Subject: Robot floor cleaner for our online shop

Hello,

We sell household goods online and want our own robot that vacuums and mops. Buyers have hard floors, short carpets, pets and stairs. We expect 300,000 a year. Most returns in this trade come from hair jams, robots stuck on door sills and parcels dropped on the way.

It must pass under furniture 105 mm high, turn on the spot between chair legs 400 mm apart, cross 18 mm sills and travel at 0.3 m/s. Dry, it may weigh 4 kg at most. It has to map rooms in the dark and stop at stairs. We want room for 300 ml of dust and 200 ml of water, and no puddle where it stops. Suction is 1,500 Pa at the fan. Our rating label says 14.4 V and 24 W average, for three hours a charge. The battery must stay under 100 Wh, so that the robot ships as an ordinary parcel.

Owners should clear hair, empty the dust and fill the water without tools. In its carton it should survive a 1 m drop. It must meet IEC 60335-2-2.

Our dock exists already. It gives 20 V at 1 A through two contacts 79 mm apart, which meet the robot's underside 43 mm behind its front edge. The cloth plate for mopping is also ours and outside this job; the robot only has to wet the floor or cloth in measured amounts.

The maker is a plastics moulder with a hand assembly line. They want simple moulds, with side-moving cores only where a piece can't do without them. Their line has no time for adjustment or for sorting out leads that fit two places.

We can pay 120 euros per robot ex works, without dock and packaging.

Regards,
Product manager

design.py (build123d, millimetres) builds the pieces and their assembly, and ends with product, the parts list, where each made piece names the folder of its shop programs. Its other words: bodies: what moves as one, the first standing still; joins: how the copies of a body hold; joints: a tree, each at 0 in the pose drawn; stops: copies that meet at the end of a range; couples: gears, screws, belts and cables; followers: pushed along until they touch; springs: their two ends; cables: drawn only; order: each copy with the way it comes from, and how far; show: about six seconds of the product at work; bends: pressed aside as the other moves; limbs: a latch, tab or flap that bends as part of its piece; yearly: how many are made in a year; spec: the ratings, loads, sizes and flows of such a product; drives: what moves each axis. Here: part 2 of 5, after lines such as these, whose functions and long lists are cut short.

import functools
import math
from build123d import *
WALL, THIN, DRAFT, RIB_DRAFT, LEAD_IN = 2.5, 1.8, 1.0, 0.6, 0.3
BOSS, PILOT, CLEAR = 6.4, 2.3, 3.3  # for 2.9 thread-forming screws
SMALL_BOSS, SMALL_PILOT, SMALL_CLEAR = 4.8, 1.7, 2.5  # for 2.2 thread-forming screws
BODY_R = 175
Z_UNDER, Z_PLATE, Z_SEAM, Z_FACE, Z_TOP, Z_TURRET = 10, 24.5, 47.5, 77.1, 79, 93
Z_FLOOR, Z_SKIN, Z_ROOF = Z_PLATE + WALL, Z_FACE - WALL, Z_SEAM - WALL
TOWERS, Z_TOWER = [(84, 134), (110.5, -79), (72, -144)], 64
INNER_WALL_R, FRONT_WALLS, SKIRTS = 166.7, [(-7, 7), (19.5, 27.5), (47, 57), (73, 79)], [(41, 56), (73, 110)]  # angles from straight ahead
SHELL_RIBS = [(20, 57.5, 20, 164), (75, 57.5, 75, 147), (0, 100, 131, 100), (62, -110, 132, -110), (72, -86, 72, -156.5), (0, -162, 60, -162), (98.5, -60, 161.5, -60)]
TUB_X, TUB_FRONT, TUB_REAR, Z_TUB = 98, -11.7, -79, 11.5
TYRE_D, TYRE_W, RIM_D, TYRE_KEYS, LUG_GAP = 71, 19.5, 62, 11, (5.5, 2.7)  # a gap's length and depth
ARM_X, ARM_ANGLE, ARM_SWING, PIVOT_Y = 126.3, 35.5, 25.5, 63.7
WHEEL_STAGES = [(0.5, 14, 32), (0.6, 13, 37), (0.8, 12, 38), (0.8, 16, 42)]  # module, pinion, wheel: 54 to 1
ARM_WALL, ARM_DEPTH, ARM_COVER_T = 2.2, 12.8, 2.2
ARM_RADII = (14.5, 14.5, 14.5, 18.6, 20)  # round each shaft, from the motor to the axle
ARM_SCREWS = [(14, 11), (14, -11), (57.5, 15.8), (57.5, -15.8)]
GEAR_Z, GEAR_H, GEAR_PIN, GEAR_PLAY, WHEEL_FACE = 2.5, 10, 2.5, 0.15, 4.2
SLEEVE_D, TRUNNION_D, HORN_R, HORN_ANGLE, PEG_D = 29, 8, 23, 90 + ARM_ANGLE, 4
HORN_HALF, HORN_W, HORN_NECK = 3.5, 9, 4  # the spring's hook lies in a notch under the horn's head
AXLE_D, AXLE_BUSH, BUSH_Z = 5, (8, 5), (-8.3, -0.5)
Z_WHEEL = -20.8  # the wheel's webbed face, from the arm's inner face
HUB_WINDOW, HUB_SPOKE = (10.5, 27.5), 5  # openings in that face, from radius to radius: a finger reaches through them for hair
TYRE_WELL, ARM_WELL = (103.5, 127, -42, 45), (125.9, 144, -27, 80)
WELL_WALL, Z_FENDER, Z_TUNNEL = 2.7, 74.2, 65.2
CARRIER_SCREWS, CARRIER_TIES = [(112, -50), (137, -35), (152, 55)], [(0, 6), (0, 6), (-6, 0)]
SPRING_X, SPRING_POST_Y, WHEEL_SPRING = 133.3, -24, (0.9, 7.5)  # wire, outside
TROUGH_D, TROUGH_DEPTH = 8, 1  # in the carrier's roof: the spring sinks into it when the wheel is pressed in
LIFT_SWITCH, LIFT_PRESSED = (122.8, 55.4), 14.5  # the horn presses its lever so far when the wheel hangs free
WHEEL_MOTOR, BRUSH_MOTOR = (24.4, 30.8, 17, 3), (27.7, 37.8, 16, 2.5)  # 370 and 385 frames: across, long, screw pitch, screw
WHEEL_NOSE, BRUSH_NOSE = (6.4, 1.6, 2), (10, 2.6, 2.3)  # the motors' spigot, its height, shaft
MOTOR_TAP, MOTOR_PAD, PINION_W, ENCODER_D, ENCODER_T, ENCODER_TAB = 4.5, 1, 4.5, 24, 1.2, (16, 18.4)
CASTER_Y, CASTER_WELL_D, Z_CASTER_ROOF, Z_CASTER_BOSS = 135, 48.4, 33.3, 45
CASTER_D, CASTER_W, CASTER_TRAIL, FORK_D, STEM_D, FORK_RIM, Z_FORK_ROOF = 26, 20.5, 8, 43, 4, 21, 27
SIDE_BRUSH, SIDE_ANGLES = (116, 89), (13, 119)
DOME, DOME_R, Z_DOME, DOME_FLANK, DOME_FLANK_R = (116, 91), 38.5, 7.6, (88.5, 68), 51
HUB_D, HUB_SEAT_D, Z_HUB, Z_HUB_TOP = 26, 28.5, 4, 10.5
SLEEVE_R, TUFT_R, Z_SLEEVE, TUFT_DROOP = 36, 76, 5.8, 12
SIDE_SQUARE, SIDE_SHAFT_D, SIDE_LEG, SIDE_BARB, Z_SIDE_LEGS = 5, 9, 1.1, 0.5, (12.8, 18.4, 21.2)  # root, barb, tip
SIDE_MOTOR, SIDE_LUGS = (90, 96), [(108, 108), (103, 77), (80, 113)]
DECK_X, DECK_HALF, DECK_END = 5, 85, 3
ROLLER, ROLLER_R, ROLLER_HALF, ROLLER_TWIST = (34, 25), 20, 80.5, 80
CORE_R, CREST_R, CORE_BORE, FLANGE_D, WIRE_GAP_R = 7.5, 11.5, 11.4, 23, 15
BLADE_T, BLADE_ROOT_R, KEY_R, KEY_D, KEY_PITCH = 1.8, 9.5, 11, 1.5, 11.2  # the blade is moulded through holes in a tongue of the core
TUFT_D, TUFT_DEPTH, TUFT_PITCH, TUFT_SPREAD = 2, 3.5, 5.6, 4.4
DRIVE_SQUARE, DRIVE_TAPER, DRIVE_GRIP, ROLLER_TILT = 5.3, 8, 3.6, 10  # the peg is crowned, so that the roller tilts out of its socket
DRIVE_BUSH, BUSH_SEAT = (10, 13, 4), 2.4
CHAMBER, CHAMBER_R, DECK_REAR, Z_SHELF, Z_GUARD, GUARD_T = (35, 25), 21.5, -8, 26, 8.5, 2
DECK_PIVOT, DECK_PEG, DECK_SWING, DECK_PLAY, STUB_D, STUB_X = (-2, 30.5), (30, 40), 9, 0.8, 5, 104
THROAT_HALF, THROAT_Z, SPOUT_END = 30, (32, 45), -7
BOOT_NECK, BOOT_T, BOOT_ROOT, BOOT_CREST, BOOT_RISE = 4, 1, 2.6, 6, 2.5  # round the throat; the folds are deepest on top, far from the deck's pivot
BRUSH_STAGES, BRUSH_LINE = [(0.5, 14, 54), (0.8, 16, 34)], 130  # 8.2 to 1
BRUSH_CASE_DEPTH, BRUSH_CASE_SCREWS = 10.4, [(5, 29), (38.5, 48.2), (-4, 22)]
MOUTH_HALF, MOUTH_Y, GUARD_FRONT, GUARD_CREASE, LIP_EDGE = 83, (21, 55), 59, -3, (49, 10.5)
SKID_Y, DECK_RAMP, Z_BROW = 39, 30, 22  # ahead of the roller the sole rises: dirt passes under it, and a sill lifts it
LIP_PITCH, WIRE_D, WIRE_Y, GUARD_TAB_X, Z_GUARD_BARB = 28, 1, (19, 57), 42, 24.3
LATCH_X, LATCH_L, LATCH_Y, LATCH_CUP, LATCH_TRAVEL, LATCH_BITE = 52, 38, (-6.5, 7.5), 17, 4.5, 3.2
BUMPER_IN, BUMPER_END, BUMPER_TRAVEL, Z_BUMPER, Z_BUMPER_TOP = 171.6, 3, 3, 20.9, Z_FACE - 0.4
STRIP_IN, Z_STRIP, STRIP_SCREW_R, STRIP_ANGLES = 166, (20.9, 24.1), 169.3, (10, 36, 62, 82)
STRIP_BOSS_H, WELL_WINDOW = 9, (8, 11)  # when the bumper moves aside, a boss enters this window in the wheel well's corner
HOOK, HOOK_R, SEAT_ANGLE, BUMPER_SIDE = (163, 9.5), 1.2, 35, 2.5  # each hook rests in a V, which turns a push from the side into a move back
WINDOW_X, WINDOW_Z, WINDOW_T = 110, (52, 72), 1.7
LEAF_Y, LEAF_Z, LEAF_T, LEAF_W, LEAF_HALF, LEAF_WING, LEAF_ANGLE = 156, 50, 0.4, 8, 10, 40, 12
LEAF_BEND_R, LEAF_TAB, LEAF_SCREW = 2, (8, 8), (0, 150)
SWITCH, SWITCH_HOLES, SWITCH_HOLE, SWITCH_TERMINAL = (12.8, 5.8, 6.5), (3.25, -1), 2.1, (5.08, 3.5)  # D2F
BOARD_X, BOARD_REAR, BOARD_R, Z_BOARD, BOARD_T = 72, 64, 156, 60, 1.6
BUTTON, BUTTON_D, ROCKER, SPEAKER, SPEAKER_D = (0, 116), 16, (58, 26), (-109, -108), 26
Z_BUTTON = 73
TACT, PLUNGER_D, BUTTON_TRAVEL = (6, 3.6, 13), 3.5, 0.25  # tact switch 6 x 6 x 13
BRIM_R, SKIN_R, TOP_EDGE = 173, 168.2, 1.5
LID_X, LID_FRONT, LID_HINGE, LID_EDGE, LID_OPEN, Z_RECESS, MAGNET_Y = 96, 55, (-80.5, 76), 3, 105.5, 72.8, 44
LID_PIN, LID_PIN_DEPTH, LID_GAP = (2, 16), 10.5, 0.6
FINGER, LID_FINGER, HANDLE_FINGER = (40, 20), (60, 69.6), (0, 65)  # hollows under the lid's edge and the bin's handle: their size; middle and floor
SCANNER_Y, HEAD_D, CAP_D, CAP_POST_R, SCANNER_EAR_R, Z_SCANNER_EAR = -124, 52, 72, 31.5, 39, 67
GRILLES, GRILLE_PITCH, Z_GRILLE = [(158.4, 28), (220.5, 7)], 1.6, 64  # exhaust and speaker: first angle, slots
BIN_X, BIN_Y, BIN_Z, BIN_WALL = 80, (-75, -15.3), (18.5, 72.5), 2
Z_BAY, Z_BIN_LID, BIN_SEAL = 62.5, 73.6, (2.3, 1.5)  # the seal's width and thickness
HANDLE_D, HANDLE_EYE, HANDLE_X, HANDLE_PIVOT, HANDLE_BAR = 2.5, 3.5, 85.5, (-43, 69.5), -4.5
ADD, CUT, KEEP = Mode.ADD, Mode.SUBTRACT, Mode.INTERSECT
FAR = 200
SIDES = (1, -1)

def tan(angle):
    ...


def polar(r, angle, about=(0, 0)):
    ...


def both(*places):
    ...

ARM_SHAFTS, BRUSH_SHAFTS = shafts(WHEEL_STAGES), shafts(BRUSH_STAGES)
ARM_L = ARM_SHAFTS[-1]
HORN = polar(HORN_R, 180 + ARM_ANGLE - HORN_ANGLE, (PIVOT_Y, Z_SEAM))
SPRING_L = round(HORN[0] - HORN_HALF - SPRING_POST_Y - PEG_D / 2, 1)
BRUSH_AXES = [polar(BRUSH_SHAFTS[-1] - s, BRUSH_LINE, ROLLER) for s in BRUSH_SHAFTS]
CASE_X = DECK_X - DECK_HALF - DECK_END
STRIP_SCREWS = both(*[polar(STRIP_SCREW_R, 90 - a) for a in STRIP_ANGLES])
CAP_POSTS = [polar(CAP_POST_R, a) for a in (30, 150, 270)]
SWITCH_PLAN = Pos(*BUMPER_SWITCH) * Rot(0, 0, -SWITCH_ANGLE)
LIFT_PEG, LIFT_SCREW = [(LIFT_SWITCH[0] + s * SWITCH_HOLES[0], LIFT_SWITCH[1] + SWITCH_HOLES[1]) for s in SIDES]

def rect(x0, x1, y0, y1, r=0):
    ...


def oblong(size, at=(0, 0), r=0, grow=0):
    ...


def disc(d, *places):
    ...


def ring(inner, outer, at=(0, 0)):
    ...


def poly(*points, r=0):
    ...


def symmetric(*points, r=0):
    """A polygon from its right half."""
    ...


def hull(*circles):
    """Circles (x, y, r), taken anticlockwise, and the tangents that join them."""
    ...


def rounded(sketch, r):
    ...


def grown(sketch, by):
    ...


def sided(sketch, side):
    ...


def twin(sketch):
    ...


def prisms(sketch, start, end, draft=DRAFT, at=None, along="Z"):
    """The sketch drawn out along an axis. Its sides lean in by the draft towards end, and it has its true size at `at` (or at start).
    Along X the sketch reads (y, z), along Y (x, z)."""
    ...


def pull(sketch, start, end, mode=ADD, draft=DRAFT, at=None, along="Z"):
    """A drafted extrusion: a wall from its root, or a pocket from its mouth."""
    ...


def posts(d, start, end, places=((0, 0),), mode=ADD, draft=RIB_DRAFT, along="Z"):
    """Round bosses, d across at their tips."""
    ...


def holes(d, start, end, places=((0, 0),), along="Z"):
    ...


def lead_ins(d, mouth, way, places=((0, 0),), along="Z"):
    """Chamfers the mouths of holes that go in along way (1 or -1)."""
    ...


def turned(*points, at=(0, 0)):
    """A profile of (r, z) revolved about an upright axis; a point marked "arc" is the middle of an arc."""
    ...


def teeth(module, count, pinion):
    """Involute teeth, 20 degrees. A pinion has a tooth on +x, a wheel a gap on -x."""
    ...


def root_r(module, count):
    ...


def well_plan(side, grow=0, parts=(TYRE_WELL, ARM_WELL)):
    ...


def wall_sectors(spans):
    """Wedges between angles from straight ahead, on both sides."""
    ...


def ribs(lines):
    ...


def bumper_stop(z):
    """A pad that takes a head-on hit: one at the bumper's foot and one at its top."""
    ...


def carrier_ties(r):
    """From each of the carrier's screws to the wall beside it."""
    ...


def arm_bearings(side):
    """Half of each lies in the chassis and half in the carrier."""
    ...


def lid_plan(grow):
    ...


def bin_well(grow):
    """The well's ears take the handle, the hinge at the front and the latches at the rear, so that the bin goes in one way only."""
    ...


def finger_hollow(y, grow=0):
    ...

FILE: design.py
def make_top_shell():
    outer, lean, y = BODY_R - 0.25, 0.55, LID_HINGE[0]
    handle_hollow = lambda grow: finger_hollow(HANDLE_FINGER[0], grow) + oblong((FINGER[0], 14), (0, BIN_Y[1] + 4), grow=grow)
    with BuildPart() as p:
        add(turned((outer - WALL, Z_SEAM), (outer, Z_SEAM), (outer - lean, Z_FACE - 0.8), (BRIM_R, Z_FACE), (INNER_WALL_R, Z_FACE), (INNER_WALL_R, Z_SKIN), (outer - WALL - lean - 1, Z_SKIN), (outer - WALL - lean, Z_SKIN - 1)))
        pull(rect(-FAR, FAR, -0.3, FAR), Z_SEAM - 1, Z_TOP + 1, CUT, RIB_DRAFT, Z_SEAM)
        pull(disc(2 * SKIN_R) + bumper_stop(Z_SKIN), Z_SKIN, Z_FACE, draft=0)
        pull(ring(INNER_WALL_R - WALL, INNER_WALL_R) & wall_sectors(SKIRTS), Z_SKIN, Z_SEAM, draft=RIB_DRAFT)
        pull(ribs(SHELL_RIBS), Z_SKIN, Z_SKIN - 4, draft=RIB_DRAFT)
        # recess for the lid, with the bin's well, the switch's pocket, the magnet's seat and the hinge's blocks
        pull(lid_plan(LID_GAP + WALL), Z_SKIN, Z_RECESS - WALL)
        pull(bin_well(WALL) + handle_hollow(2), Z_RECESS - WALL, Z_BAY + 0.5, draft=RIB_DRAFT)
        pull(twin(rect(HANDLE_X - 5.5, HANDLE_X + 4, BIN_Y[1], HANDLE_BAR + 3.5)), Z_RECESS - WALL, Z_RECESS - 3.6, draft=0)
        pull(finger_hollow(LID_FINGER[0], 2), Z_SKIN, LID_FINGER[1] - 2)
        pull(oblong((25, 19), ROCKER, 3, THIN), Z_RECESS - WALL, Z_RECESS - 5.2)
        posts(9.6, Z_RECESS - WALL, Z_RECESS - 4.6, [(0, MAGNET_Y)])
        pull(twin(rect(LID_X + 1, LID_X + 7.5, y - 3, y + 3)), Z_SKIN, Z_RECESS)
        pull(lid_plan(LID_GAP), Z_FACE, Z_RECESS, CUT)
        pull(bin_well(0), Z_RECESS, Z_BAY + 0.5, CUT, RIB_DRAFT, Z_BAY + 0.5)
        pull(twin(rect(HANDLE_X - 3.5, HANDLE_X + 1.8, BIN_Y[1], HANDLE_BAR + 1.5)), Z_RECESS, Z_RECESS - 1.6, CUT, 0)
        pull(handle_hollow(0), Z_RECESS, HANDLE_FINGER[1], CUT)
        pull(finger_hollow(LID_FINGER[0]), Z_FACE, LID_FINGER[1], CUT)
        pull(oblong((25, 19), ROCKER, 1.5), Z_RECESS, Z_RECESS - 3.2, CUT)
        pull(oblong((18.96, 12.66), ROCKER), Z_RECESS, Z_TOWER, CUT, 0)
        holes(6.1, Z_RECESS, Z_RECESS - 3, [(0, MAGNET_Y)])
        pull(twin(rect(LID_X, LID_X + 6, y - 1.1, y + 1.1)), Z_FACE, LID_HINGE[1] - 1.1, CUT, 0)
        # a tongue closes the notch in the bay's wall, and holds the top of the throat's boot against the bin
        pull(rect(DECK_X - THROAT_HALF - 3, DECK_X + THROAT_HALF + 3, TUB_FRONT - WALL - 0.1, TUB_FRONT), Z_BAY + 0.5, THROAT_Z[1] + BOOT_NECK, draft=RIB_DRAFT)
        # scanner opening, button, screw bosses, grilles
        holes(HEAD_D + 3, Z_SKIN, Z_FACE, [(0, SCANNER_Y)])
        holes(CLEAR, Z_SKIN, Z_FACE, [(u, v + SCANNER_Y) for u, v in CAP_POSTS])
        holes(BUTTON_D, Z_SKIN, Z_FACE, [BUTTON])
        posts(BOSS, Z_SKIN, Z_TOWER, both(*TOWERS))
        holes(PILOT, Z_TOWER, Z_SKIN, both(*TOWERS))
        slots = [(Rot(0, 0, 450 - first - k * GRILLE_PITCH) * rect(BODY_R - 4, BODY_R + 1, -1.3, 1.3)).face() for first, count in GRILLES for k in range(count)]
        pull(Sketch(slots), Z_SEAM, Z_GRILLE, CUT, RIB_DRAFT)
    return p.part


def make_face_plate():  # closes the lid's bearings and overhangs the bumper
    with BuildPart() as p:
        add(turned((0, Z_FACE), (BRIM_R, Z_FACE), (BRIM_R, Z_TOP - TOP_EDGE + 0.3), (BRIM_R - TOP_EDGE, Z_TOP), (0, Z_TOP)))
        pull(lid_plan(LID_GAP) + finger_hollow(LID_FINGER[0], 0.4), Z_FACE, Z_TOP, CUT, 0)
        holes(HEAD_D + 3, Z_FACE, Z_TOP, [(0, SCANNER_Y)])
        for x, y in CAP_POSTS:
            pull(hull((0, SCANNER_Y, BOSS / 2 + 0.2), (x, y + SCANNER_Y, BOSS / 2 + 0.2)), Z_FACE, Z_TOP, CUT, 0)
        pull(rect(-LID_X - LID_GAP, LID_X + LID_GAP, LID_HINGE[0] - LID_EDGE - 1.5, LID_HINGE[0]), Z_FACE, Z_TOP, CUT, 0)  # the open lid leans on the turret, clear of this edge
        holes(BUTTON_D, Z_FACE, Z_TOP, [BUTTON])
    return p.part


def make_lid():
    y, z = LID_HINGE
    with BuildPart() as p:
        pull(lid_plan(0), z, Z_TOP, draft=0)
        pull(rect(y - 4, y, z, Z_TOP + 1) - disc(2 * LID_EDGE, LID_HINGE), -FAR, FAR, CUT, 0, along="X")
        for side in SIDES:
            pull(disc(2 * LID_EDGE, LID_HINGE), side * (LID_X - LID_PIN_DEPTH - 1.5), side * LID_X, draft=0, along="X")
            holes(LID_PIN[0] - 0.02, side * LID_X, side * (LID_X - LID_PIN_DEPTH), [LID_HINGE], "X")
        posts(9, z, Z_RECESS, [(0, MAGNET_Y)], draft=0)
        holes(6.1, Z_RECESS, Z_RECESS + 3, [(0, MAGNET_Y)])
    return p.part


def make_turret_cap():
    r = CAP_D / 2
    with BuildPart() as p:
        add(turned((0, Z_TURRET), (r - TOP_EDGE, Z_TURRET), (r, Z_TURRET - TOP_EDGE), (r + 0.05, Z_TURRET - 4), (r - 1.8, Z_TURRET - 4), (r - 2, Z_TURRET - 2.2), (0, Z_TURRET - 2.2)))
        posts(BOSS, Z_TURRET - 2, Z_FACE, CAP_POSTS)
        posts(PILOT - 0.2, Z_FACE, Z_TURRET - 2.2, CAP_POSTS, CUT)
    return p.part


def make_button():
    r, top = BUTTON_D / 2 - 0.25, Z_BOARD + BOARD_T + TACT[2]
    with BuildPart() as p:
        pull(disc(2 * r), Z_BUTTON, Z_TOP)
        chamfer(p.edges().sort_by(Axis.Z)[-1], 0.4)
        pull(disc(BUTTON_D + 2), Z_BUTTON, Z_SKIN - 0.4, draft=0)  # the flange keeps it under the skin
        pull(disc(2 * r - 3), Z_BUTTON, Z_TOP - 1.5, CUT)
        posts(PLUNGER_D + 2.6, Z_TOP - 1.5, top - 3.5)
        holes(PLUNGER_D - 0.03, top - 3.5, top)
    return p.part


# ---------------------------------------------------------------- bumper
def bumper_face(z, depth=0):
    return BODY_R - (z - Z_STRIP[1]) * tan(RIB_DRAFT) - depth


def window_band(z0, z1, outside):
    """What lies outside the floor of the window's rebate; that floor leans the other way than the bumper's face."""
    floor = bumper_face(WINDOW_Z[0], WINDOW_T)
    return turned((floor, z0), (bumper_face(z0) + outside, z0), (bumper_face(z1) + outside, z1), (floor + (z1 - z0) * tan(RIB_DRAFT), z1))


def window_cutters():
    """The window's rebate and the opening behind it."""
    with BuildPart() as p:
        add(window_band(WINDOW_Z[0] - 1, WINDOW_Z[1] + 1, 1))
        pull(rect(-WINDOW_X, WINDOW_X, *WINDOW_Z), FAR, 100, KEEP, 0, along="Y")
        pull(rect(4 - WINDOW_X, WINDOW_X - 4, WINDOW_Z[0] + 3, WINDOW_Z[1] - 3), FAR, 125, at=150, along="Y")
    return p.part


def make_bumper():
    z, top = Z_STRIP[1], Z_BUMPER_TOP
    with BuildPart() as p:
        add(turned((BODY_R - 2, Z_BUMPER), (BODY_R - 0.7, Z_BUMPER), (BODY_R - 0.05, Z_BUMPER + 1), (BODY_R, z), (bumper_face(top - 1), top - 1), (bumper_face(top) - 0.8, top), (BUMPER_IN + 0.55, top), (BUMPER_IN, z), (BODY_R - 2.1, z)))
        ends = symmetric((BODY_R - 1.4, BUMPER_END), (BODY_R + 2, BUMPER_END + 6), (BODY_R + 2, -FAR))
        pull(ends, z, Z_TOP, CUT, -RIB_DRAFT)
        pull(ends, z, 0, CUT, -RIB_DRAFT)
        pull(Sketch([hull((x, y, 2.5), (x * 1.014, y * 1.014, 1.8)).face() for x, y in STRIP_SCREWS]), z, z + STRIP_BOSS_H, draft=RIB_DRAFT)
        holes(SMALL_PILOT, z, z + STRIP_BOSS_H, STRIP_SCREWS)
        x, y = HOOK
        pull(twin(rect(x, BUMPER_IN + 1, BUMPER_END + 0.6, BUMPER_END + 2.8) + hull((x, BUMPER_END + 1.9, HOOK_R + 0.1), (x, y, HOOK_R))), Z_FLOOR + 0.3, Z_FLOOR + 10, draft=RIB_DRAFT)
        face = SWITCH[2] / 2 + 4.25
        pull(twin(SWITCH_PLAN * (rect(1, 9, face, face + THIN) + rect(4, 6, face, 30)) & disc(2 * (BUMPER_IN + 1))), Z_FLOOR + 1, Z_FLOOR + 8, draft=RIB_DRAFT)
        add(window_cutters(), mode=CUT)
    return p.part


def make_bumper_window():
    with BuildPart() as p:
        add(window_band(WINDOW_Z[0] - 1, WINDOW_Z[1] + 1, 0))
        pull(rect(0.2 - WINDOW_X, WINDOW_X - 0.2, 100, FAR), WINDOW_Z[0] + 0.2, WINDOW_Z[1] - 0.2, KEEP, RIB_DRAFT)
    return p.part


def make_bumper_strip():
    low, high = Z_STRIP
    with BuildPart() as p:
        pull(ring(STRIP_IN, BODY_R - 2.3) & rect(-FAR, FAR, BUMPER_END + 1, FAR), high, low)
        holes(4.5, low, low + 1.9, STRIP_SCREWS)
        holes(SMALL_CLEAR, low, high, STRIP_SCREWS)
    return p.part


def strip_section(legs, radius, thickness):
    """A bent strip seen edge-on, from the origin along +x. legs: (straight length, bend after it); radius: of its middle line."""
    with BuildSketch() as s:
        with BuildLine():
            ends = []
            for side in SIDES:
                here, heading = (0, side * thickness / 2), 0
                for length, bend in legs:
                    Line(here, here := polar(length, heading, here))
                    if bend:
                        way = math.copysign(1, bend)
                        r = radius - way * side * thickness / 2
                        centre = polar(r, heading + 90 * way, here)
                        ThreePointArc(here, polar(r, heading + bend / 2 - 90 * way, centre), here := polar(r, heading + bend - 90 * way, centre))
                        heading += bend
                ends.append(here)
            Line(*ends)
            Line((0, thickness / 2), (0, -thickness / 2))
        make_face()
    return s.sketch


def make_bumper_leaf():
    r = LEAF_BEND_R + LEAF_T / 2
    with BuildPart() as p:
        pull(twin(strip_section([(LEAF_HALF, LEAF_ANGLE), (LEAF_WING, 0)], r, LEAF_T)), -LEAF_W - 1, -1, draft=0)
        with Locations((0, 0, -1)):
            tab = Rot(0, 0, 90) * strip_section([(0.8, 90), (LEAF_TAB[1], 0)], r, LEAF_T)
            pull(tab, -LEAF_TAB[0] / 2, LEAF_TAB[0] / 2, draft=0, along="X")
        holes(CLEAR, 0, 3, [(0, LEAF_SCREW[1] - LEAF_Y)])
    return p.part


# ---------------------------------------------------------------- wheel modules, drawn along the arm from the motor's face
def arm_plan(grow=0):
    (s0, _, s2, s3, s4), (r0, _, r2, r3, r4) = ARM_SHAFTS, [r + grow for r in ARM_RADII]
    return hull((s0, 0, r0), (s2, 0, r2)) + hull((s2, 0, r2), (s3, 0, r3)) + hull((s3, 0, r3), (s4, 0, r4))


def motor_holes(motor, at=(0, 0), across=90):
    return [polar(s * motor[2] / 2, across, at) for s in SIDES]


def horn_plan(side, *points):
    return Rot(0, 0, -side * HORN_ANGLE) * poly(*[(r, side * back) for r, back in points])


def horn_head(side):
    root, notch = HORN_R - 2.7, HORN_HALF - HORN_NECK
    return horn_plan(side, (root, HORN_HALF), (HORN_R + 3.3, HORN_HALF), (HORN_R + 2.6, notch - 2), (HORN_R + 1, notch - 2), (HORN_R + 0.6, notch), (HORN_R - 0.6, notch), (root, notch - 2))


def gear_arm(side):
    axle, shoulder, horn = [(ARM_L, 0)], HORN_R - 1.7, functools.partial(horn_plan, side)
    with BuildPart() as p:
        pull(arm_plan(), 0, ARM_DEPTH, draft=RIB_DRAFT)
        pull(horn((0, HORN_HALF), (shoulder, HORN_HALF), (shoulder, -HORN_HALF), (0, -HORN_HALF - 1.5)), 0, HORN_W, draft=RIB_DRAFT, at=HORN_W / 2)
        pull(horn_head(side), HORN_W - HORN_NECK, HORN_W, draft=RIB_DRAFT)
        pull(horn((15, 1.4), (shoulder - 2, 1.4), (shoulder - 2, -1.5), (15, -1.8)), HORN_W, ARM_WALL, CUT)
        pull(arm_plan(-THIN), ARM_DEPTH, ARM_WALL, CUT, RIB_DRAFT)
        posts(SMALL_BOSS, ARM_WALL, ARM_DEPTH, ARM_SCREWS)
        pull(disc(SLEEVE_D), 0, -7, draft=RIB_DRAFT)
        pull(disc(WHEEL_MOTOR[0] + 0.4), -7, 0, CUT, RIB_DRAFT, 0)
        posts(AXLE_BUSH[0] + 3.4, 0, BUSH_Z[0], axle)
        posts(AXLE_BUSH[0] + 3.4, ARM_WALL, BUSH_Z[1] + AXLE_BUSH[1], axle)
        holes(AXLE_D + 1, BUSH_Z[0], ARM_DEPTH, axle)
        posts(AXLE_BUSH[0] - 0.09, BUSH_Z[0], BUSH_Z[0] + AXLE_BUSH[1], axle, CUT)
        posts(AXLE_BUSH[0] - 0.09, BUSH_Z[1] + AXLE_BUSH[1], BUSH_Z[1], axle, CUT)
        holes(WHEEL_NOSE[0] + 0.2, 0, ARM_WALL)
        holes(CLEAR, 0, ARM_WALL, motor_holes(WHEEL_MOTOR))
        holes(GEAR_PIN - 0.02, 0, ARM_WALL, [(s, 0) for s in ARM_SHAFTS[1:4]])
        posts(SMALL_PILOT - 0.1, ARM_DEPTH, ARM_WALL, ARM_SCREWS, CUT)
        lead_ins(AXLE_BUSH[0], BUSH_Z[0], 1, axle)
        lead_ins(AXLE_BUSH[0], BUSH_Z[1] + AXLE_BUSH[1], -1, axle)
    return p.part


def make_right_gear_arm():
    return gear_arm(1)


def make_left_gear_arm():
    return gear_arm(-1)


def make_arm_cover():
    top, collar, pins = ARM_DEPTH + ARM_COVER_T, ARM_WELL[1] - ARM_X - 0.2, [(s, 0) for s in ARM_SHAFTS[1:4]]
    with BuildPart() as p:
        pull(arm_plan(-0.13), ARM_DEPTH, top, draft=0)
        chamfer(p.faces().sort_by(Axis.Z)[-1].edges(), 0.6)
        posts(TRUNNION_D + 3, top, collar, draft=0)
        posts(TRUNNION_D, collar, collar + 3, draft=0)
        posts(4, ARM_DEPTH, collar + 1.2, mode=CUT)
        holes(GEAR_PIN + 0.05, ARM_DEPTH, top, pins)
        lead_ins(GEAR_PIN + 0.05, ARM_DEPTH, 1, pins)
        holes(SMALL_CLEAR, ARM_DEPTH, top, ARM_SCREWS)
    return p.part


def pinion(stages, nose):
    with BuildPart() as p:
        pull(teeth(*stages[0][:2], True), 0, PINION_W, draft=0)
        holes(nose[2], 0, PINION_W)
    return p.part


def make_motor_pinion():
    return pinion(WHEEL_STAGES, WHEEL_NOSE)


def make_brush_pinion():
    return pinion(BRUSH_STAGES, BRUSH_NOSE)


def compound_gear(driven, driving, face=WHEEL_FACE, height=GEAR_H):
    """The wheel of one stage and the pinion of the next, cored from the wheel's side."""
    with BuildPart() as p:
        pull(teeth(driven[0], driven[2], False), 0, face, draft=0)
        pull(teeth(*driving[:2], True), face, height, draft=0)
        pull(ring(GEAR_PIN / 2 + 1.8, root_r(driven[0], driven[2]) - 1.6), 0, face - 2, CUT)
        holes(GEAR_PIN + GEAR_PLAY, 0, height)
        lead_ins(GEAR_PIN + GEAR_PLAY, 0, 1)
    return p.part


def make_first_gear():
    return compound_gear(*WHEEL_STAGES[0:2])


def make_second_gear():
    return compound_gear(*WHEEL_STAGES[1:3])


def make_third_gear():
    return compound_gear(*WHEEL_STAGES[2:4])


Z_AXLE_HEAD = BUSH_Z[1] + AXLE_BUSH[1] + 0.2
Z_AXLE_SHOULDER, Z_AXLE_TIP, Z_AXLE_TOP = BUSH_Z[0] - 0.2, Z_WHEEL + 2.8, GEAR_Z + GEAR_H


def make_output_gear():
    module, _, count = WHEEL_STAGES[3]
    with BuildPart() as p:
        pull(teeth(module, count, False), Z_AXLE_TOP - 5.2, Z_AXLE_TOP, draft=0)
        pull(disc(10.4), Z_AXLE_TOP - 5.2, Z_AXLE_HEAD)
        pull(ring(5.2, root_r(module, count) - 2), Z_AXLE_TOP, Z_AXLE_TOP - 3, CUT)
        holes(AXLE_D + 0.95, Z_AXLE_HEAD, Z_AXLE_TOP)
        lead_ins(AXLE_D + 0.95, Z_AXLE_TOP, -1)
    return p.part


def axle_profile():
    r = AXLE_D / 2
    return [(0, Z_AXLE_TIP), (r - 0.9, Z_AXLE_TIP), (r - 0.5, Z_AXLE_TIP + 0.6), (r - 0.5, Z_AXLE_SHOULDER), (r - 0.03, Z_AXLE_SHOULDER + 0.5), (r - 0.03, Z_AXLE_HEAD), (r + 0.5, Z_AXLE_HEAD), (r + 0.5, Z_AXLE_TOP - 0.6), (r + 0.1, Z_AXLE_TOP - 0.2), (0, Z_AXLE_TOP - 0.2)]


def make_wheel_axle():  # both ends knurled
    with BuildPart() as p:
        add(turned(*axle_profile()))
    return p.part


def rim_plan():
    """The hub's rim, with the keys that the tyre is moulded over."""
    return disc(RIM_D) + [Rot(0, 0, 360 * k / TYRE_KEYS) * rect(RIM_D / 2 - 1, RIM_D / 2 + 1, -1.2, 1.2) for k in range(TYRE_KEYS)]


def make_wheel_hub():
    top, web = Z_WHEEL + TYRE_W, Z_WHEEL + 2.2
    window = rounded(ring(*HUB_WINDOW) & rect(HUB_SPOKE / 2, FAR, HUB_SPOKE / 2, FAR), 2)
    with BuildPart() as p:
        pull(rim_plan(), Z_WHEEL, top, draft=RIB_DRAFT, at=Z_WHEEL + TYRE_W / 2)
        pull(disc(RIM_D - 4.2), top, web, CUT, RIB_DRAFT)
        posts(AXLE_D + 3.4, web, Z_AXLE_SHOULDER)
        pull(ring(6.9, 8.9), web, BUSH_Z[0] + 4)  # a labyrinth round the arm's boss keeps hair out
        pull(Sketch([(Rot(0, 0, 90 * k) * rect(3, RIM_D / 2 - 1, -0.75, 0.75)).face() for k in range(4)]), web, Z_AXLE_SHOULDER - 1, draft=RIB_DRAFT)
        pull(Sketch([(Rot(0, 0, 90 * k) * window).face() for k in range(4)]), Z_WHEEL, web, CUT, 0)
        holes(AXLE_D - 1.05, Z_AXLE_SHOULDER, web + 0.2)
        posts(AXLE_D - 1, Z_AXLE_SHOULDER, Z_AXLE_SHOULDER - 3.5, mode=CUT, draft=2)
    return p.part


def make_tyre():  # a sill's edge enters a gap between the lugs, and the lug above hooks over it
    r, z0, z1 = TYRE_D / 2, Z_WHEEL, Z_WHEEL + TYRE_W
    half, depth = LUG_GAP[0] / 2, LUG_GAP[1]
    gap = poly((r - depth, 0.35 - half), (r + 1, -0.15 - half), (r + 1, half + 0.15), (r - depth, half - 0.35))
    with BuildPart() as p:
        add(turned((0, z0), (r - 1.6, z0), (r - 0.5, z0 + 0.45, "arc"), (r, z0 + 1.6), (r, z1 - 1.6), (r - 0.5, z1 - 0.45, "arc"), (r - 1.6, z1), (0, z1)))
        pull(rim_plan(), z0, z1, CUT, RIB_DRAFT, (z0 + z1) / 2)
        pull(Sketch([(Rot(0, 0, 360 * (k + 0.5) / TYRE_KEYS) * gap).face() for k in range(TYRE_KEYS)]), z0 - 1, z1 + 1, CUT, 0)  # midway between the hub's keys
    return p.part


def encoder_plan():
    """A disc, with a tab for the socket."""
    return disc(ENCODER_D) + rect(-ENCODER_TAB[0], 0, -ENCODER_TAB[1] / 2, ENCODER_TAB[1] / 2, 1) - disc(5)


def make_encoder_board():
    with BuildPart() as p:
        pull(encoder_plan(), 0, ENCODER_T, draft=0)
    return p.part


def coil(wire, outer, length):
    with BuildPart() as p:
        pull(ring(outer / 2 - wire, outer / 2), 0, length, draft=0)
    return p.part


def make_wheel_spring():
    return coil(*WHEEL_SPRING, SPRING_L)


def shelf_plan():
    return rect(LIFT_SWITCH[0] - SWITCH[0] / 2, ARM_WELL[0] - 1, TYRE_WELL[3] + 1, LIFT_SWITCH[1] + SWITCH[2] / 2)


def wheel_carrier(side):
    on = lambda sketch: sided(sketch, side)
    screws = [(side * x, y) for x, y in CARRIER_SCREWS]
    wall = TYRE_WELL[0] - WELL_WALL + 0.3, TYRE_WELL[0] - 0.3
    stop = polar(ARM_L, 180 + ARM_ANGLE - ARM_SWING, (PIVOT_Y, Z_SEAM))
    window = HORN[0] - HORN_HALF - 0.05
    with BuildPart() as p:
        pull(well_plan(side, WELL_WALL - 0.2), Z_SEAM, Z_TUNNEL)
        pull(well_plan(side, WELL_WALL - 0.2, [TYRE_WELL]), Z_SEAM, Z_FENDER)
        pull(on(carrier_ties(3.8)), Z_SEAM, Z_SEAM + 2.5, draft=0)
        pull(on(shelf_plan()), Z_SEAM, Z_TUNNEL, draft=0)
        pull(on(rect(0, ARM_WELL[0] - WELL_WALL + 0.15, TYRE_WELL[3] + WELL_WALL - 0.15, FAR) & grown(shelf_plan(), 0.5)), Z_SEAM, Z_TUNNEL - 2.2, CUT, RIB_DRAFT)
        pull(well_plan(side, 0.3), Z_SEAM, Z_TUNNEL - 2.2, CUT)
        pull(well_plan(side, 0.3, [TYRE_WELL]), Z_SEAM, Z_FENDER - 2.2, CUT)
        arm_bearings(side)
        holes(CLEAR, Z_SEAM, Z_SEAM + 2.5, screws)
        # tongues that close the deck's notches
        pull(on(rect(*wall, DECK_PIVOT[0] - 2.6, DECK_PIVOT[0] + 2.6)), Z_SEAM, DECK_PIVOT[1] + STUB_D / 2 + 0.2, draft=RIB_DRAFT)
        pull(on(rect(*wall, DECK_PEG[0] - 3, DECK_PEG[0] + 3)), Z_SEAM, DECK_PEG[1] + STUB_D / 2, draft=RIB_DRAFT)
        # the arm stops against the rib when loaded, and with its horn against the window's edge when lifted
        pull(on(rect(ARM_X + 3.5, ARM_WELL[1] + 1, stop[0] - 1, stop[0] + 1)), Z_TUNNEL - 2, stop[1] + ARM_RADII[4] + 0.3, draft=RIB_DRAFT)
        pull(on(rect(ARM_WELL[0] + 0.1, ARM_WELL[1] - 4, window, ARM_WELL[3] - 2)), Z_TUNNEL, Z_TUNNEL - 3, CUT, 0)
        holes(TROUGH_D, SPRING_POST_Y + PEG_D, window + 1, [(side * SPRING_X, Z_TUNNEL - TROUGH_DEPTH + TROUGH_D / 2)], "Y")
        posts(PEG_D, Z_TUNNEL, Z_FENDER, [(side * SPRING_X, SPRING_POST_Y)])
        pull(on(rect(SPRING_X - 0.9, SPRING_X + 0.9, SPRING_POST_Y - 4.5, SPRING_POST_Y)), Z_TUNNEL, Z_TUNNEL + 3, draft=0)
        # the lift switch lies on the shelf, behind the horn
        peg, screw = [[(side * x, y)] for x, y in (LIFT_PEG, LIFT_SCREW)]
        posts(SMALL_BOSS, Z_TUNNEL - 2.2, Z_TUNNEL - 4.4, screw, draft=0)
        posts(SWITCH_HOLE - 0.2, Z_TUNNEL, Z_TUNNEL + 3, peg, draft=0)
        holes(SMALL_PILOT, Z_TUNNEL, Z_TUNNEL - 4.4, screw)
    return p.part


def make_right_carrier():
    return wheel_carrier(1)


def make_left_carrier():
    return wheel_carrier(-1)


# ---------------------------------------------------------------- caster, drawn about its swivel
def make_caster_fork():
    r, half = FORK_D / 2, CASTER_W / 2 + 0.5
    bowl = lambda t: turned((0, 7 + t), (4, 7 + t), (r - 5.2 - 0.7 * t, 11.3 + 0.7 * t, "arc"), (r - t, FORK_RIM), (0, FORK_RIM))
    slot = lambda t: rect(-half - t, half + t, -FORK_D, CASTER_D / 2 - CASTER_TRAIL + 1 + t, 1 + t)
    with BuildPart() as p:
        add(bowl(0))
        add(bowl(2), mode=CUT)
        with BuildPart():
            pull(slot(2.2), 0, Z_FORK_ROOF + 2, draft=RIB_DRAFT)
            add(bowl(0) + prisms(disc(FORK_D), FORK_RIM, Z_CASTER_ROOF, 20), mode=KEEP)
        posts(STEM_D + 4.6, Z_FORK_ROOF + 2, Z_CASTER_ROOF - 0.8)
        pull(slot(0), 0, Z_FORK_ROOF, CUT, RIB_DRAFT, CASTER_D / 2)
        holes(STEM_D - 0.05, Z_FORK_ROOF, Z_CASTER_ROOF)
        lead_ins(STEM_D - 0.05, Z_FORK_ROOF, 1)
        holes(GEAR_PIN - 0.04, -r, r, [(-CASTER_TRAIL, CASTER_D / 2)], "X")
    return p.part


def make_caster_roller():
    r, h = CASTER_D / 2, CASTER_W / 2
    with BuildPart() as p:
        add(turned((0, -h), (r - 2.2, -h), (r, 0, "arc"), (r - 2.2, h), (0, h)))
        for side in SIDES:
            pull(ring(3.4, r - 3.9), side * h, side * 1.1, CUT)
        for side in SIDES:
            posts(GEAR_PIN + GEAR_PLAY, side * h, 0, mode=CUT)
    return p.part


Z_CLIP = Z_CASTER_BOSS + 0.2


def stem_profile():
    r, top = STEM_D / 2, Z_CLIP + 2.6
    return [(0, Z_FORK_ROOF - 1.4), (r + 1.2, Z_FORK_ROOF - 1.4), (r + 1.5, Z_FORK_ROOF - 1), (r + 1.5, Z_FORK_ROOF), (r, Z_FORK_ROOF), (r, top - 0.5), (r - 0.4, top), (0, top)]


def make_caster_stem():
    with BuildPart() as p:
        add(turned(*stem_profile()))
        pull(ring(1.6, STEM_D), Z_CLIP - 0.05, Z_CLIP + 0.6, CUT, 0)  # groove for the grip ring
    return p.part

# ---------------------------------------------------------------- side brushes
def make_side_brush_core():
    """A square shank carries the torque; its two legs click into the drive's socket."""
    half, (root, barb, tip) = SIDE_SQUARE / 2, Z_SIDE_LEGS
    shank = symmetric((half, Z_HUB + 1), (half, barb + 0.05), (half + SIDE_BARB, barb + 0.4), (half + SIDE_BARB, barb + 0.8), (half - 0.3, tip))
    with BuildPart() as p:
        for side in SIDES:
            pull(rect(-6, 6, Z_HUB - 0.1, Z_HUB + 2.2) + rect(-6, 6, Z_DOME - 0.3, Z_HUB_TOP), 0, side * 6, draft=RIB_DRAFT, along="Y")
        pull(disc(9), 0, Z_PLATE, KEEP, 0)
        pull(shank - rect(SIDE_LEG - half, half - SIDE_LEG, root, FAR), -half, half, draft=0, along="Y")
    return p.part


def tuft_root():
    return rect(SLEEVE_R - 7, SLEEVE_R + 0.5, -1.6, 1.6)


def make_side_brush():
    r = HUB_D / 2
    with BuildPart() as p:
        add(turned((0, Z_HUB), (5, Z_HUB), (9.6, Z_HUB + 1.7, "arc"), (r, Z_DOME), (r, Z_HUB_TOP), (r - 2.5, Z_HUB_TOP), (r - 4, Z_DOME), (0, Z_DOME)))
        with PolarLocations(0, 3):
            pull(hull((7, 0, 2.7), (SLEEVE_R - 2, 0, 2.7)) & rect(0, SLEEVE_R, -3, 3), Z_SLEEVE - 1.5, Z_SLEEVE + 1.5, draft=0)
            pull(tuft_root(), Z_SLEEVE - 0.7, Z_SLEEVE + 0.7, CUT, 0)
        add(make_side_brush_core(), mode=CUT)
    return p.part


def make_bristle_tuft():
    strands = 6
    with BuildPart() as p:
        fan = tuft_root() + poly((SLEEVE_R, -1.6), (SLEEVE_R + 12, -2.2), (SLEEVE_R + 12, 2.2), (SLEEVE_R, 1.6))
        for k in range(strands):
            across = k - (strands - 1) / 2
            fan += poly((SLEEVE_R + 11, across * 0.72 - 0.33), (TUFT_R, across * 1.35 - 0.45), (TUFT_R, across * 1.35 + 0.45), (SLEEVE_R + 11, across * 0.72 + 0.33))
        pull(fan, Z_SLEEVE - FAR, Z_SLEEVE + 1, draft=0)
        line = [(0, Z_SLEEVE), (SLEEVE_R + 2, Z_SLEEVE), polar(TUFT_R - SLEEVE_R, -TUFT_DROOP, (SLEEVE_R + 2, Z_SLEEVE))]
        pull(poly(*[(r, z - 0.7) for r, z in line], *[(r, z + 0.7) for r, z in line[::-1]]), -10, 10, KEEP, 0, along="Y")
    return p.part


def side_gearmotor(side):
    motor = (side * (SIDE_MOTOR[0] - SIDE_BRUSH[0]), SIDE_MOTOR[1] - SIDE_BRUSH[1])
    lugs = [(side * (x - SIDE_BRUSH[0]), y - SIDE_BRUSH[1]) for x, y in SIDE_LUGS]
    with BuildPart() as p:
        pull(hull((0, 0, 11), (*motor, 14)), Z_PLATE, Z_PLATE - 9.5)
        for lug in lugs:
            pull(hull((*lug, 3.2), (*motor, 4)), Z_PLATE, Z_PLATE - 2, draft=0)
        posts(SIDE_SHAFT_D + 3, Z_PLATE - 9.5, Z_HUB_TOP + 1)
        posts(WHEEL_MOTOR[0], Z_PLATE, Z_PLATE + WHEEL_MOTOR[1], [motor], draft=0)
        posts(6.4, Z_PLATE + WHEEL_MOTOR[1], Z_PLATE + WHEEL_MOTOR[1] + 1.5, [motor], draft=0)
        holes(SMALL_CLEAR, Z_PLATE, Z_PLATE - 2, lugs)
        holes(SIDE_SHAFT_D + 0.1, Z_HUB, Z_PLATE - 2)
    return p.part


def make_right_side_gearmotor():
    return side_gearmotor(1)


def make_left_side_gearmotor():
    return side_gearmotor(-1)


def make_side_shaft():
    (_, barb, tip), square = Z_SIDE_LEGS, SIDE_SQUARE + 0.15
    with BuildPart() as p:
        posts(SIDE_SHAFT_D, Z_PLATE - 2.1, Z_HUB_TOP + 0.2, draft=0)
        pull(oblong((square, square)), Z_HUB_TOP, barb, CUT, 0)
        pull(oblong((square + 2 * SIDE_BARB,) * 2), barb, tip + 0.6, CUT, 0)
    return p.part


# ---------------------------------------------------------------- brush deck
Z_DECK = Z_GUARD + GUARD_T + 0.1
Z_LATCH_FLOOR, Z_TONGUE, Z_TONGUE_TOP = Z_GUARD + 2.2, 17, 21.6
DECK_FRONT = CHAMBER[0] + CHAMBER_R + THIN + 0.2
CAP_HALF = 7


def across_deck(sketch, half, mode=ADD):
    pull(sketch, DECK_X - half, DECK_X + half, mode, 0, along="X")


def throat_plan(grow):
    return rect(DECK_X - THROAT_HALF - grow, DECK_X + THROAT_HALF + grow, THROAT_Z[0] - grow, THROAT_Z[1] + grow, 2 + grow)


def latch_x(side, offset):
    """Across the deck, outward from the middle of a shut latch."""
    return DECK_X + side * (LATCH_X + offset)


def ramp_z(y):
    return Z_GUARD + (y - SKID_Y) * tan(DECK_RAMP)


def over_sole(lift=0):
    """All that lies above the deck's sole."""
    knee = (SKID_Y - lift * tan(DECK_RAMP / 2), Z_GUARD + lift)
    return poly((-FAR, knee[1]), knee, polar(FAR, DECK_RAMP, knee), (-FAR, FAR))


def hook_windows():
    return Sketch([oblong((8.6, 2), (DECK_X + side * GUARD_TAB_X, Z_GUARD_BARB + 0.9)).face() for side in SIDES])


def latch_notch(side):
    """A bayonet notch: the latch's cup rises into it, and its tongue clicks over the chamfered ledge."""
    half, inner, top = LATCH_CUP / 2, -LATCH_CUP / 2 - LATCH_TRAVEL - 0.3, Z_TONGUE_TOP + 0.4
    outline = [(inner, 0), (half + 2, 0), (half + 2, Z_TONGUE - 3.7), (half, Z_TONGUE - 1.3), (half, Z_TONGUE - 0.1), (half + LATCH_BITE + 0.3, Z_TONGUE - 0.1), (half + LATCH_BITE + 0.3, top), (inner, top)]
    return poly(*[(latch_x(side, x), z) for x, z in outline])


def make_brush_housing():
    (y, z), r, lean, brow = CHAMBER, CHAMBER_R, 0.2, Z_BROW + 0.1
    dome = lambda radius: disc(2 * radius, CHAMBER) & rect(-FAR, FAR, z, FAR)
    outer = dome(r + THIN) + poly((y, Z_DECK), (y + r - 1, brow), (DECK_FRONT, brow), (y + r + THIN, z), (y, Z_SHELF + 0.6), (DECK_REAR + lean, Z_SHELF), (DECK_REAR, Z_DECK + 4.2), (GUARD_CREASE + 1.2, Z_DECK))
    chamber = dome(r) + poly((y - r - lean, 0), (y + r + 2 * lean, 0), (y + r, z), (y - r, z))
    latch_room = poly((DECK_REAR + THIN - 0.1, 0), (y - r - THIN, 0), (y - r - THIN - 0.3, Z_SHELF - THIN), (DECK_REAR + THIN + lean, Z_SHELF - THIN))
    end = DECK_HALF + DECK_END
    with BuildPart() as p:
        across_deck(outer, end)
        for side in SIDES:
            pull(poly((GUARD_CREASE, Z_GUARD), (SKID_Y, Z_GUARD), (DECK_FRONT, ramp_z(DECK_FRONT)), (DECK_FRONT, brow), (y, brow), (0, Z_DECK + 4.2), (DECK_REAR, Z_DECK + 4.2), (DECK_REAR + 0.1, Z_DECK + 2.2)), DECK_X + side * DECK_HALF, DECK_X + side * end, draft=0, along="X")
        pull(throat_plan(THIN), y - 6, SPOUT_END, draft=RIB_DRAFT, at=SPOUT_END, along="Y")
        for by, bz in BRUSH_CASE_SCREWS[:2]:
            pull(hull((by, bz, 2.4), (by, bz - 9, 2.6)) & rect(-FAR, FAR, bz - 4, FAR), CASE_X, CASE_X + 9, draft=0, along="X")
        pull(hull((*DECK_PIVOT, 4.2), (DECK_PIVOT[0], Z_SHELF - 1, 4.4)) & rect(-FAR, FAR, Z_SHELF - 1, FAR), DECK_X + DECK_HALF, DECK_X + end, draft=0, along="X")
        with BuildPart(mode=CUT):
            across_deck(chamber + latch_room, end)
            pull(rect(DECK_X - DECK_HALF, DECK_X + DECK_HALF, -FAR, FAR), 0, Z_TOWER, KEEP, RIB_DRAFT, Z_GUARD)
        pull(throat_plan(0), SPOUT_END, y - 4, CUT, RIB_DRAFT, along="Y")
        # ends: notches for the roller's cap and the gear case's pilot, the pivot, the drop peg
        pull(hull((*ROLLER, 8.3), (ROLLER[0], 0, 8.6)), CASE_X, DECK_X - DECK_HALF + 1, CUT, 0, along="X")
        pull(hull((*ROLLER, CAP_HALF + 0.1), (ROLLER[0], 0, CAP_HALF + 0.4)), DECK_X + DECK_HALF - 1, DECK_X + end, CUT, 0, along="X")
        deck_stubs(DECK_X + end, 1)
        by, bz = BRUSH_CASE_SCREWS[2]
        pull(rect(CASE_X + 1, CASE_X + 9, DECK_REAR + 1, by + 2.3), Z_SHELF - 1, bz - 2.3)
        holes(SMALL_PILOT, CASE_X, CASE_X + 8, BRUSH_CASE_SCREWS, "X")
        pull(hook_windows(), y + r + 4, y + r - 1, CUT, 0, along="Y")
        pull(latch_notch(1) + latch_notch(-1), DECK_REAR - 1, DECK_REAR + 3, CUT, 0, along="Y")
    return p.part


def deck_stubs(start, side):
    collar = side * (TYRE_WELL[0] - WELL_WALL - DECK_PLAY)
    posts(STUB_D + 1.6, start, collar, [DECK_PIVOT], along="X")
    posts(STUB_D, collar, side * STUB_X, [DECK_PIVOT], draft=0, along="X")
    posts(STUB_D - 0.1, start, side * STUB_X, [DECK_PEG], along="X")
    posts(2.2, side * STUB_X, start, [DECK_PIVOT, DECK_PEG], CUT, along="X")


def brush_case_plan(grow=0):
    outline = hull((DECK_REAR + 3, Z_DECK + 6, 3), (GUARD_CREASE + 2.5, Z_GUARD + 3, 3), (*CHAMBER, CHAMBER_R + 1.7), (*BRUSH_AXES[0], 16.2), (DECK_REAR + 3, DECK_PIVOT[1] + 4, 3))
    return grown(outline & over_sole(), grow)


def make_brush_gear_case():
    motor, idler, _ = BRUSH_AXES
    floor, rim = CASE_X - THIN, CASE_X - BRUSH_CASE_DEPTH
    with BuildPart() as p:
        pull(brush_case_plan(), CASE_X, rim, draft=RIB_DRAFT, along="X")
        pull(brush_case_plan(-THIN), rim, floor, CUT, RIB_DRAFT, along="X")
        posts(SMALL_BOSS, floor, rim, BRUSH_CASE_SCREWS, along="X")
        posts(16.4, CASE_X, CASE_X + DECK_END + 0.2, [ROLLER], draft=0, along="X")
        posts(DRIVE_BUSH[1] - 0.09, floor, CASE_X + BUSH_SEAT, [ROLLER], CUT, along="X")
        holes(DRIVE_BUSH[0] + 0.8, CASE_X + DECK_END + 0.2, floor, [ROLLER], "X")
        posts(BRUSH_MOTOR[0] - 2, CASE_X, CASE_X + MOTOR_PAD, [motor], draft=0, along="X")
        holes(BRUSH_NOSE[0] + 0.2, CASE_X + MOTOR_PAD, floor, [motor], "X")
        holes(2.8, CASE_X + MOTOR_PAD, floor, motor_holes(BRUSH_MOTOR, motor, BRUSH_LINE + 90), "X")
        holes(GEAR_PIN - 0.02, CASE_X, floor, [idler], "X")
        posts(SMALL_CLEAR, rim, CASE_X, BRUSH_CASE_SCREWS, CUT, along="X")
    return p.part


def make_brush_gear_cover():
    rim = CASE_X - BRUSH_CASE_DEPTH
    with BuildPart() as p:
        pull(brush_case_plan(-0.1), rim, rim - THIN, draft=0, along="X")
        deck_stubs(rim - THIN, -1)
        holes(GEAR_PIN + 0.05, rim, rim - THIN, [BRUSH_AXES[1]], "X")
        holes(4.15, rim, rim - THIN, [ROLLER], "X")
        holes(SMALL_CLEAR, rim, rim - THIN, BRUSH_CASE_SCREWS, "X")
    return p.part


BRUSH_GEAR_Z, BRUSH_GEAR_H = THIN + 0.3, BRUSH_CASE_DEPTH - THIN - 0.6


def make_brush_idler():
    return compound_gear(*BRUSH_STAGES, 3.4, BRUSH_GEAR_H)


def make_brush_drive_gear():
    module, _, count = BRUSH_STAGES[1]
    top = BRUSH_GEAR_Z + BRUSH_GEAR_H
    with BuildPart() as p:
        pull(teeth(module, count, False), top - 4.2, top, draft=0)
        posts(10.8, top - 4.2, THIN + 0.1)
        posts(DRIVE_BUSH[0] - 0.15, THIN + 0.1, -BUSH_SEAT, draft=0)
        pull(ring(3.5, root_r(module, count) - 1.8), top, top - 2.2, CUT)
        posts(4, top, top + 2, draft=0)
        pull(oblong((DRIVE_SQUARE + 0.2,) * 2), -BUSH_SEAT, top - 4.2, CUT, RIB_DRAFT)
    return p.part


def twisted(sketch, half=ROLLER_HALF):
    """A section swept into a V: it turns by the twist from the middle to each end, and lies as drawn half way."""
    arm = Solid.extrude_linear_with_rotation((Rot(0, 0, -ROLLER_TWIST / 2) * sketch).face(), (0, 0, 0), (0, 0, half), ROLLER_TWIST * half / ROLLER_HALF)
    return [arm, arm.mirror(Plane.XY)]


def twist_at(z):
    return ROLLER_TWIST * (abs(z) / ROLLER_HALF - 0.5)


def along_roller(pitch, angles):
    """Places along fins of the core, evenly spaced from its middle, with x pointing outward."""
    stations = [side * pitch * (k + 0.5) for k in range(int(ROLLER_HALF / pitch)) for side in SIDES]
    return [Pos(0, 0, z) * Rot(0, 0, angle + twist_at(z)) for angle in angles for z in stations]


BLADE_FINS, TUFT_FINS = (45, 225), (135, 315)
TUFT_PLACES = [spot * Pos(CREST_R, 0) * Rot(0, 90, 0) for spot in along_roller(TUFT_PITCH, TUFT_FINS)]


def key_places(angles):
    return [spot * Pos(KEY_R, 0) * Rot(90, 0, 0) for spot in along_roller(KEY_PITCH, angles)]


def fin_section(*points):
    """A fin that points along x, from (radius, half width)."""
    return poly(*points, *[(r, -half) for r, half in points[::-1]])


def tongue_section():
    return fin_section((CORE_R - 1.5, 2.6), (BLADE_ROOT_R, 2), (BLADE_ROOT_R, 0.7), (KEY_R + KEY_D, 0.6))


def blade_section():
    return Rot(0, 0, BLADE_FINS[0]) * (fin_section((BLADE_ROOT_R, 2), (KEY_R + KEY_D + 0.4, 1.55), (KEY_R + 3, BLADE_T / 2), (ROLLER_R, BLADE_T / 2)) - tongue_section())


def core_section():
    tufted = fin_section((CORE_R - 1.5, 2.6), (CREST_R, 2))
    return disc(2 * CORE_R) + [Rot(0, 0, a) * tongue_section() for a in BLADE_FINS] + [Rot(0, 0, a) * tufted for a in TUFT_FINS]


def core_bore(side):
    with BuildPart() as p:
        pull(disc(CORE_BORE), side * ROLLER_HALF, side * (ROLLER_HALF - 6), draft=0)
        pull(disc(CORE_BORE - 0.2), side * (ROLLER_HALF - 6), side, draft=RIB_DRAFT)
    return p.part


def roller_blank():
    with BuildPart() as p:
        add(twisted(core_section()))
        add([core_bore(side) for side in SIDES], mode=CUT)
    return p.part


def make_roller_core():
    with BuildPart() as p:
        add(roller_blank())
        with Locations(*key_places(BLADE_FINS)):
            Cylinder(KEY_D / 2, 4, mode=CUT)
        with Locations(*TUFT_PLACES):
            add(turned((0, 1), (TUFT_D / 2, 1), (TUFT_D / 2, -TUFT_DEPTH), (0, -TUFT_DEPTH - 0.3 * TUFT_D)), mode=CUT)
    return p.part


def wire_gaps():
    for side in SIDES:
        pull(ring(WIRE_GAP_R, ROLLER_R + 2), side * LIP_PITCH - 1.3, side * LIP_PITCH + 1.3, CUT, 0)


def make_roller_blade():
    with BuildPart() as p:
        add(twisted(blade_section()))
        with Locations(*key_places(BLADE_FINS[:1])):
            Cylinder(KEY_D / 2, 2.2)
        wire_gaps()
    return p.part


def make_roller_tuft():
    r, tip = TUFT_D / 2 + 0.025, ROLLER_R - CREST_R - 0.15
    with BuildPart() as p:
        add(turned((0, -TUFT_DEPTH), (r, -TUFT_DEPTH), (r, 0.3), (TUFT_SPREAD / 2, tip), (0, tip)))
    return p.part


def roller_plug():
    """Flange and spigot, with the flange's inner face on z = 0."""
    posts(FLANGE_D, 0, 2, draft=0)
    posts(CORE_BORE - 0.16, 0, -5.5)


Z_CROWN = DECK_HALF + DECK_END - ROLLER_HALF - BUSH_SEAT + DRIVE_GRIP / 2


def make_roller_drive_end():
    neck = DRIVE_GRIP / 2 + 0.5
    with BuildPart() as p:
        roller_plug()
        pull(oblong((DRIVE_SQUARE - 2 * neck * tan(DRIVE_TAPER),) * 2), 2, Z_CROWN - neck, draft=0)
        for end in (-neck, DRIVE_GRIP / 2):
            pull(oblong((DRIVE_SQUARE,) * 2), Z_CROWN, Z_CROWN + end, draft=DRIVE_TAPER)
        posts(CORE_BORE - 3.8, -5.5, 0, mode=CUT)
        posts(1.6, 0, Z_CROWN, mode=CUT)
        pull(ring(CORE_R - 1.4, CORE_R + 2.4), 0, 0.3, CUT, 0)  # clears the core's gate mark
    return p.part


def make_roller_idle_end():
    with BuildPart() as p:
        roller_plug()
        posts(5.1, 2, 4.4)
        pull(ring(3.1, CORE_BORE / 2 - 1.3), -5.5, -1.5, CUT)
        holes(2.96, -5.5, 4.4)
    return p.part


def make_roller_cap():
    """Carries the idle bearing; it slides into the housing's notch, and the guard keeps it there."""
    x = DECK_X + DECK_HALF
    with BuildPart() as p:
        pull(hull((*ROLLER, CAP_HALF), (ROLLER[0], 0, CAP_HALF + 0.2)) & over_sole(), x - 0.4, x + DECK_END, draft=RIB_DRAFT, along="X")
        pull(hull((*ROLLER, CAP_HALF + 2), (ROLLER[0], 0, CAP_HALF + 2)) & (Pos(-1.4, 0) * over_sole(2 * GUARD_T + 0.1)), x - 0.4, x - 2.1, draft=0, along="X")
        pull(disc(2 * CAP_HALF - 2, ROLLER), x + DECK_END, x + DECK_END + 1.5, draft=0, along="X")
        holes(6.92, x - 2.1, x + DECK_END - 0.1, [ROLLER], "X")
        holes(5, x, x + DECK_END + 0.5, [ROLLER], "X")
    return p.part


def latch_recess(side, grow=0):
    x0, x1 = sorted((latch_x(side, -LATCH_L / 2 - LATCH_TRAVEL - 1), latch_x(side, LATCH_L / 2 + 0.4)))
    return rect(x0 - grow, x1 + grow, DECK_REAR - 4, LATCH_Y[1] + 0.4 + grow, 3 + grow)
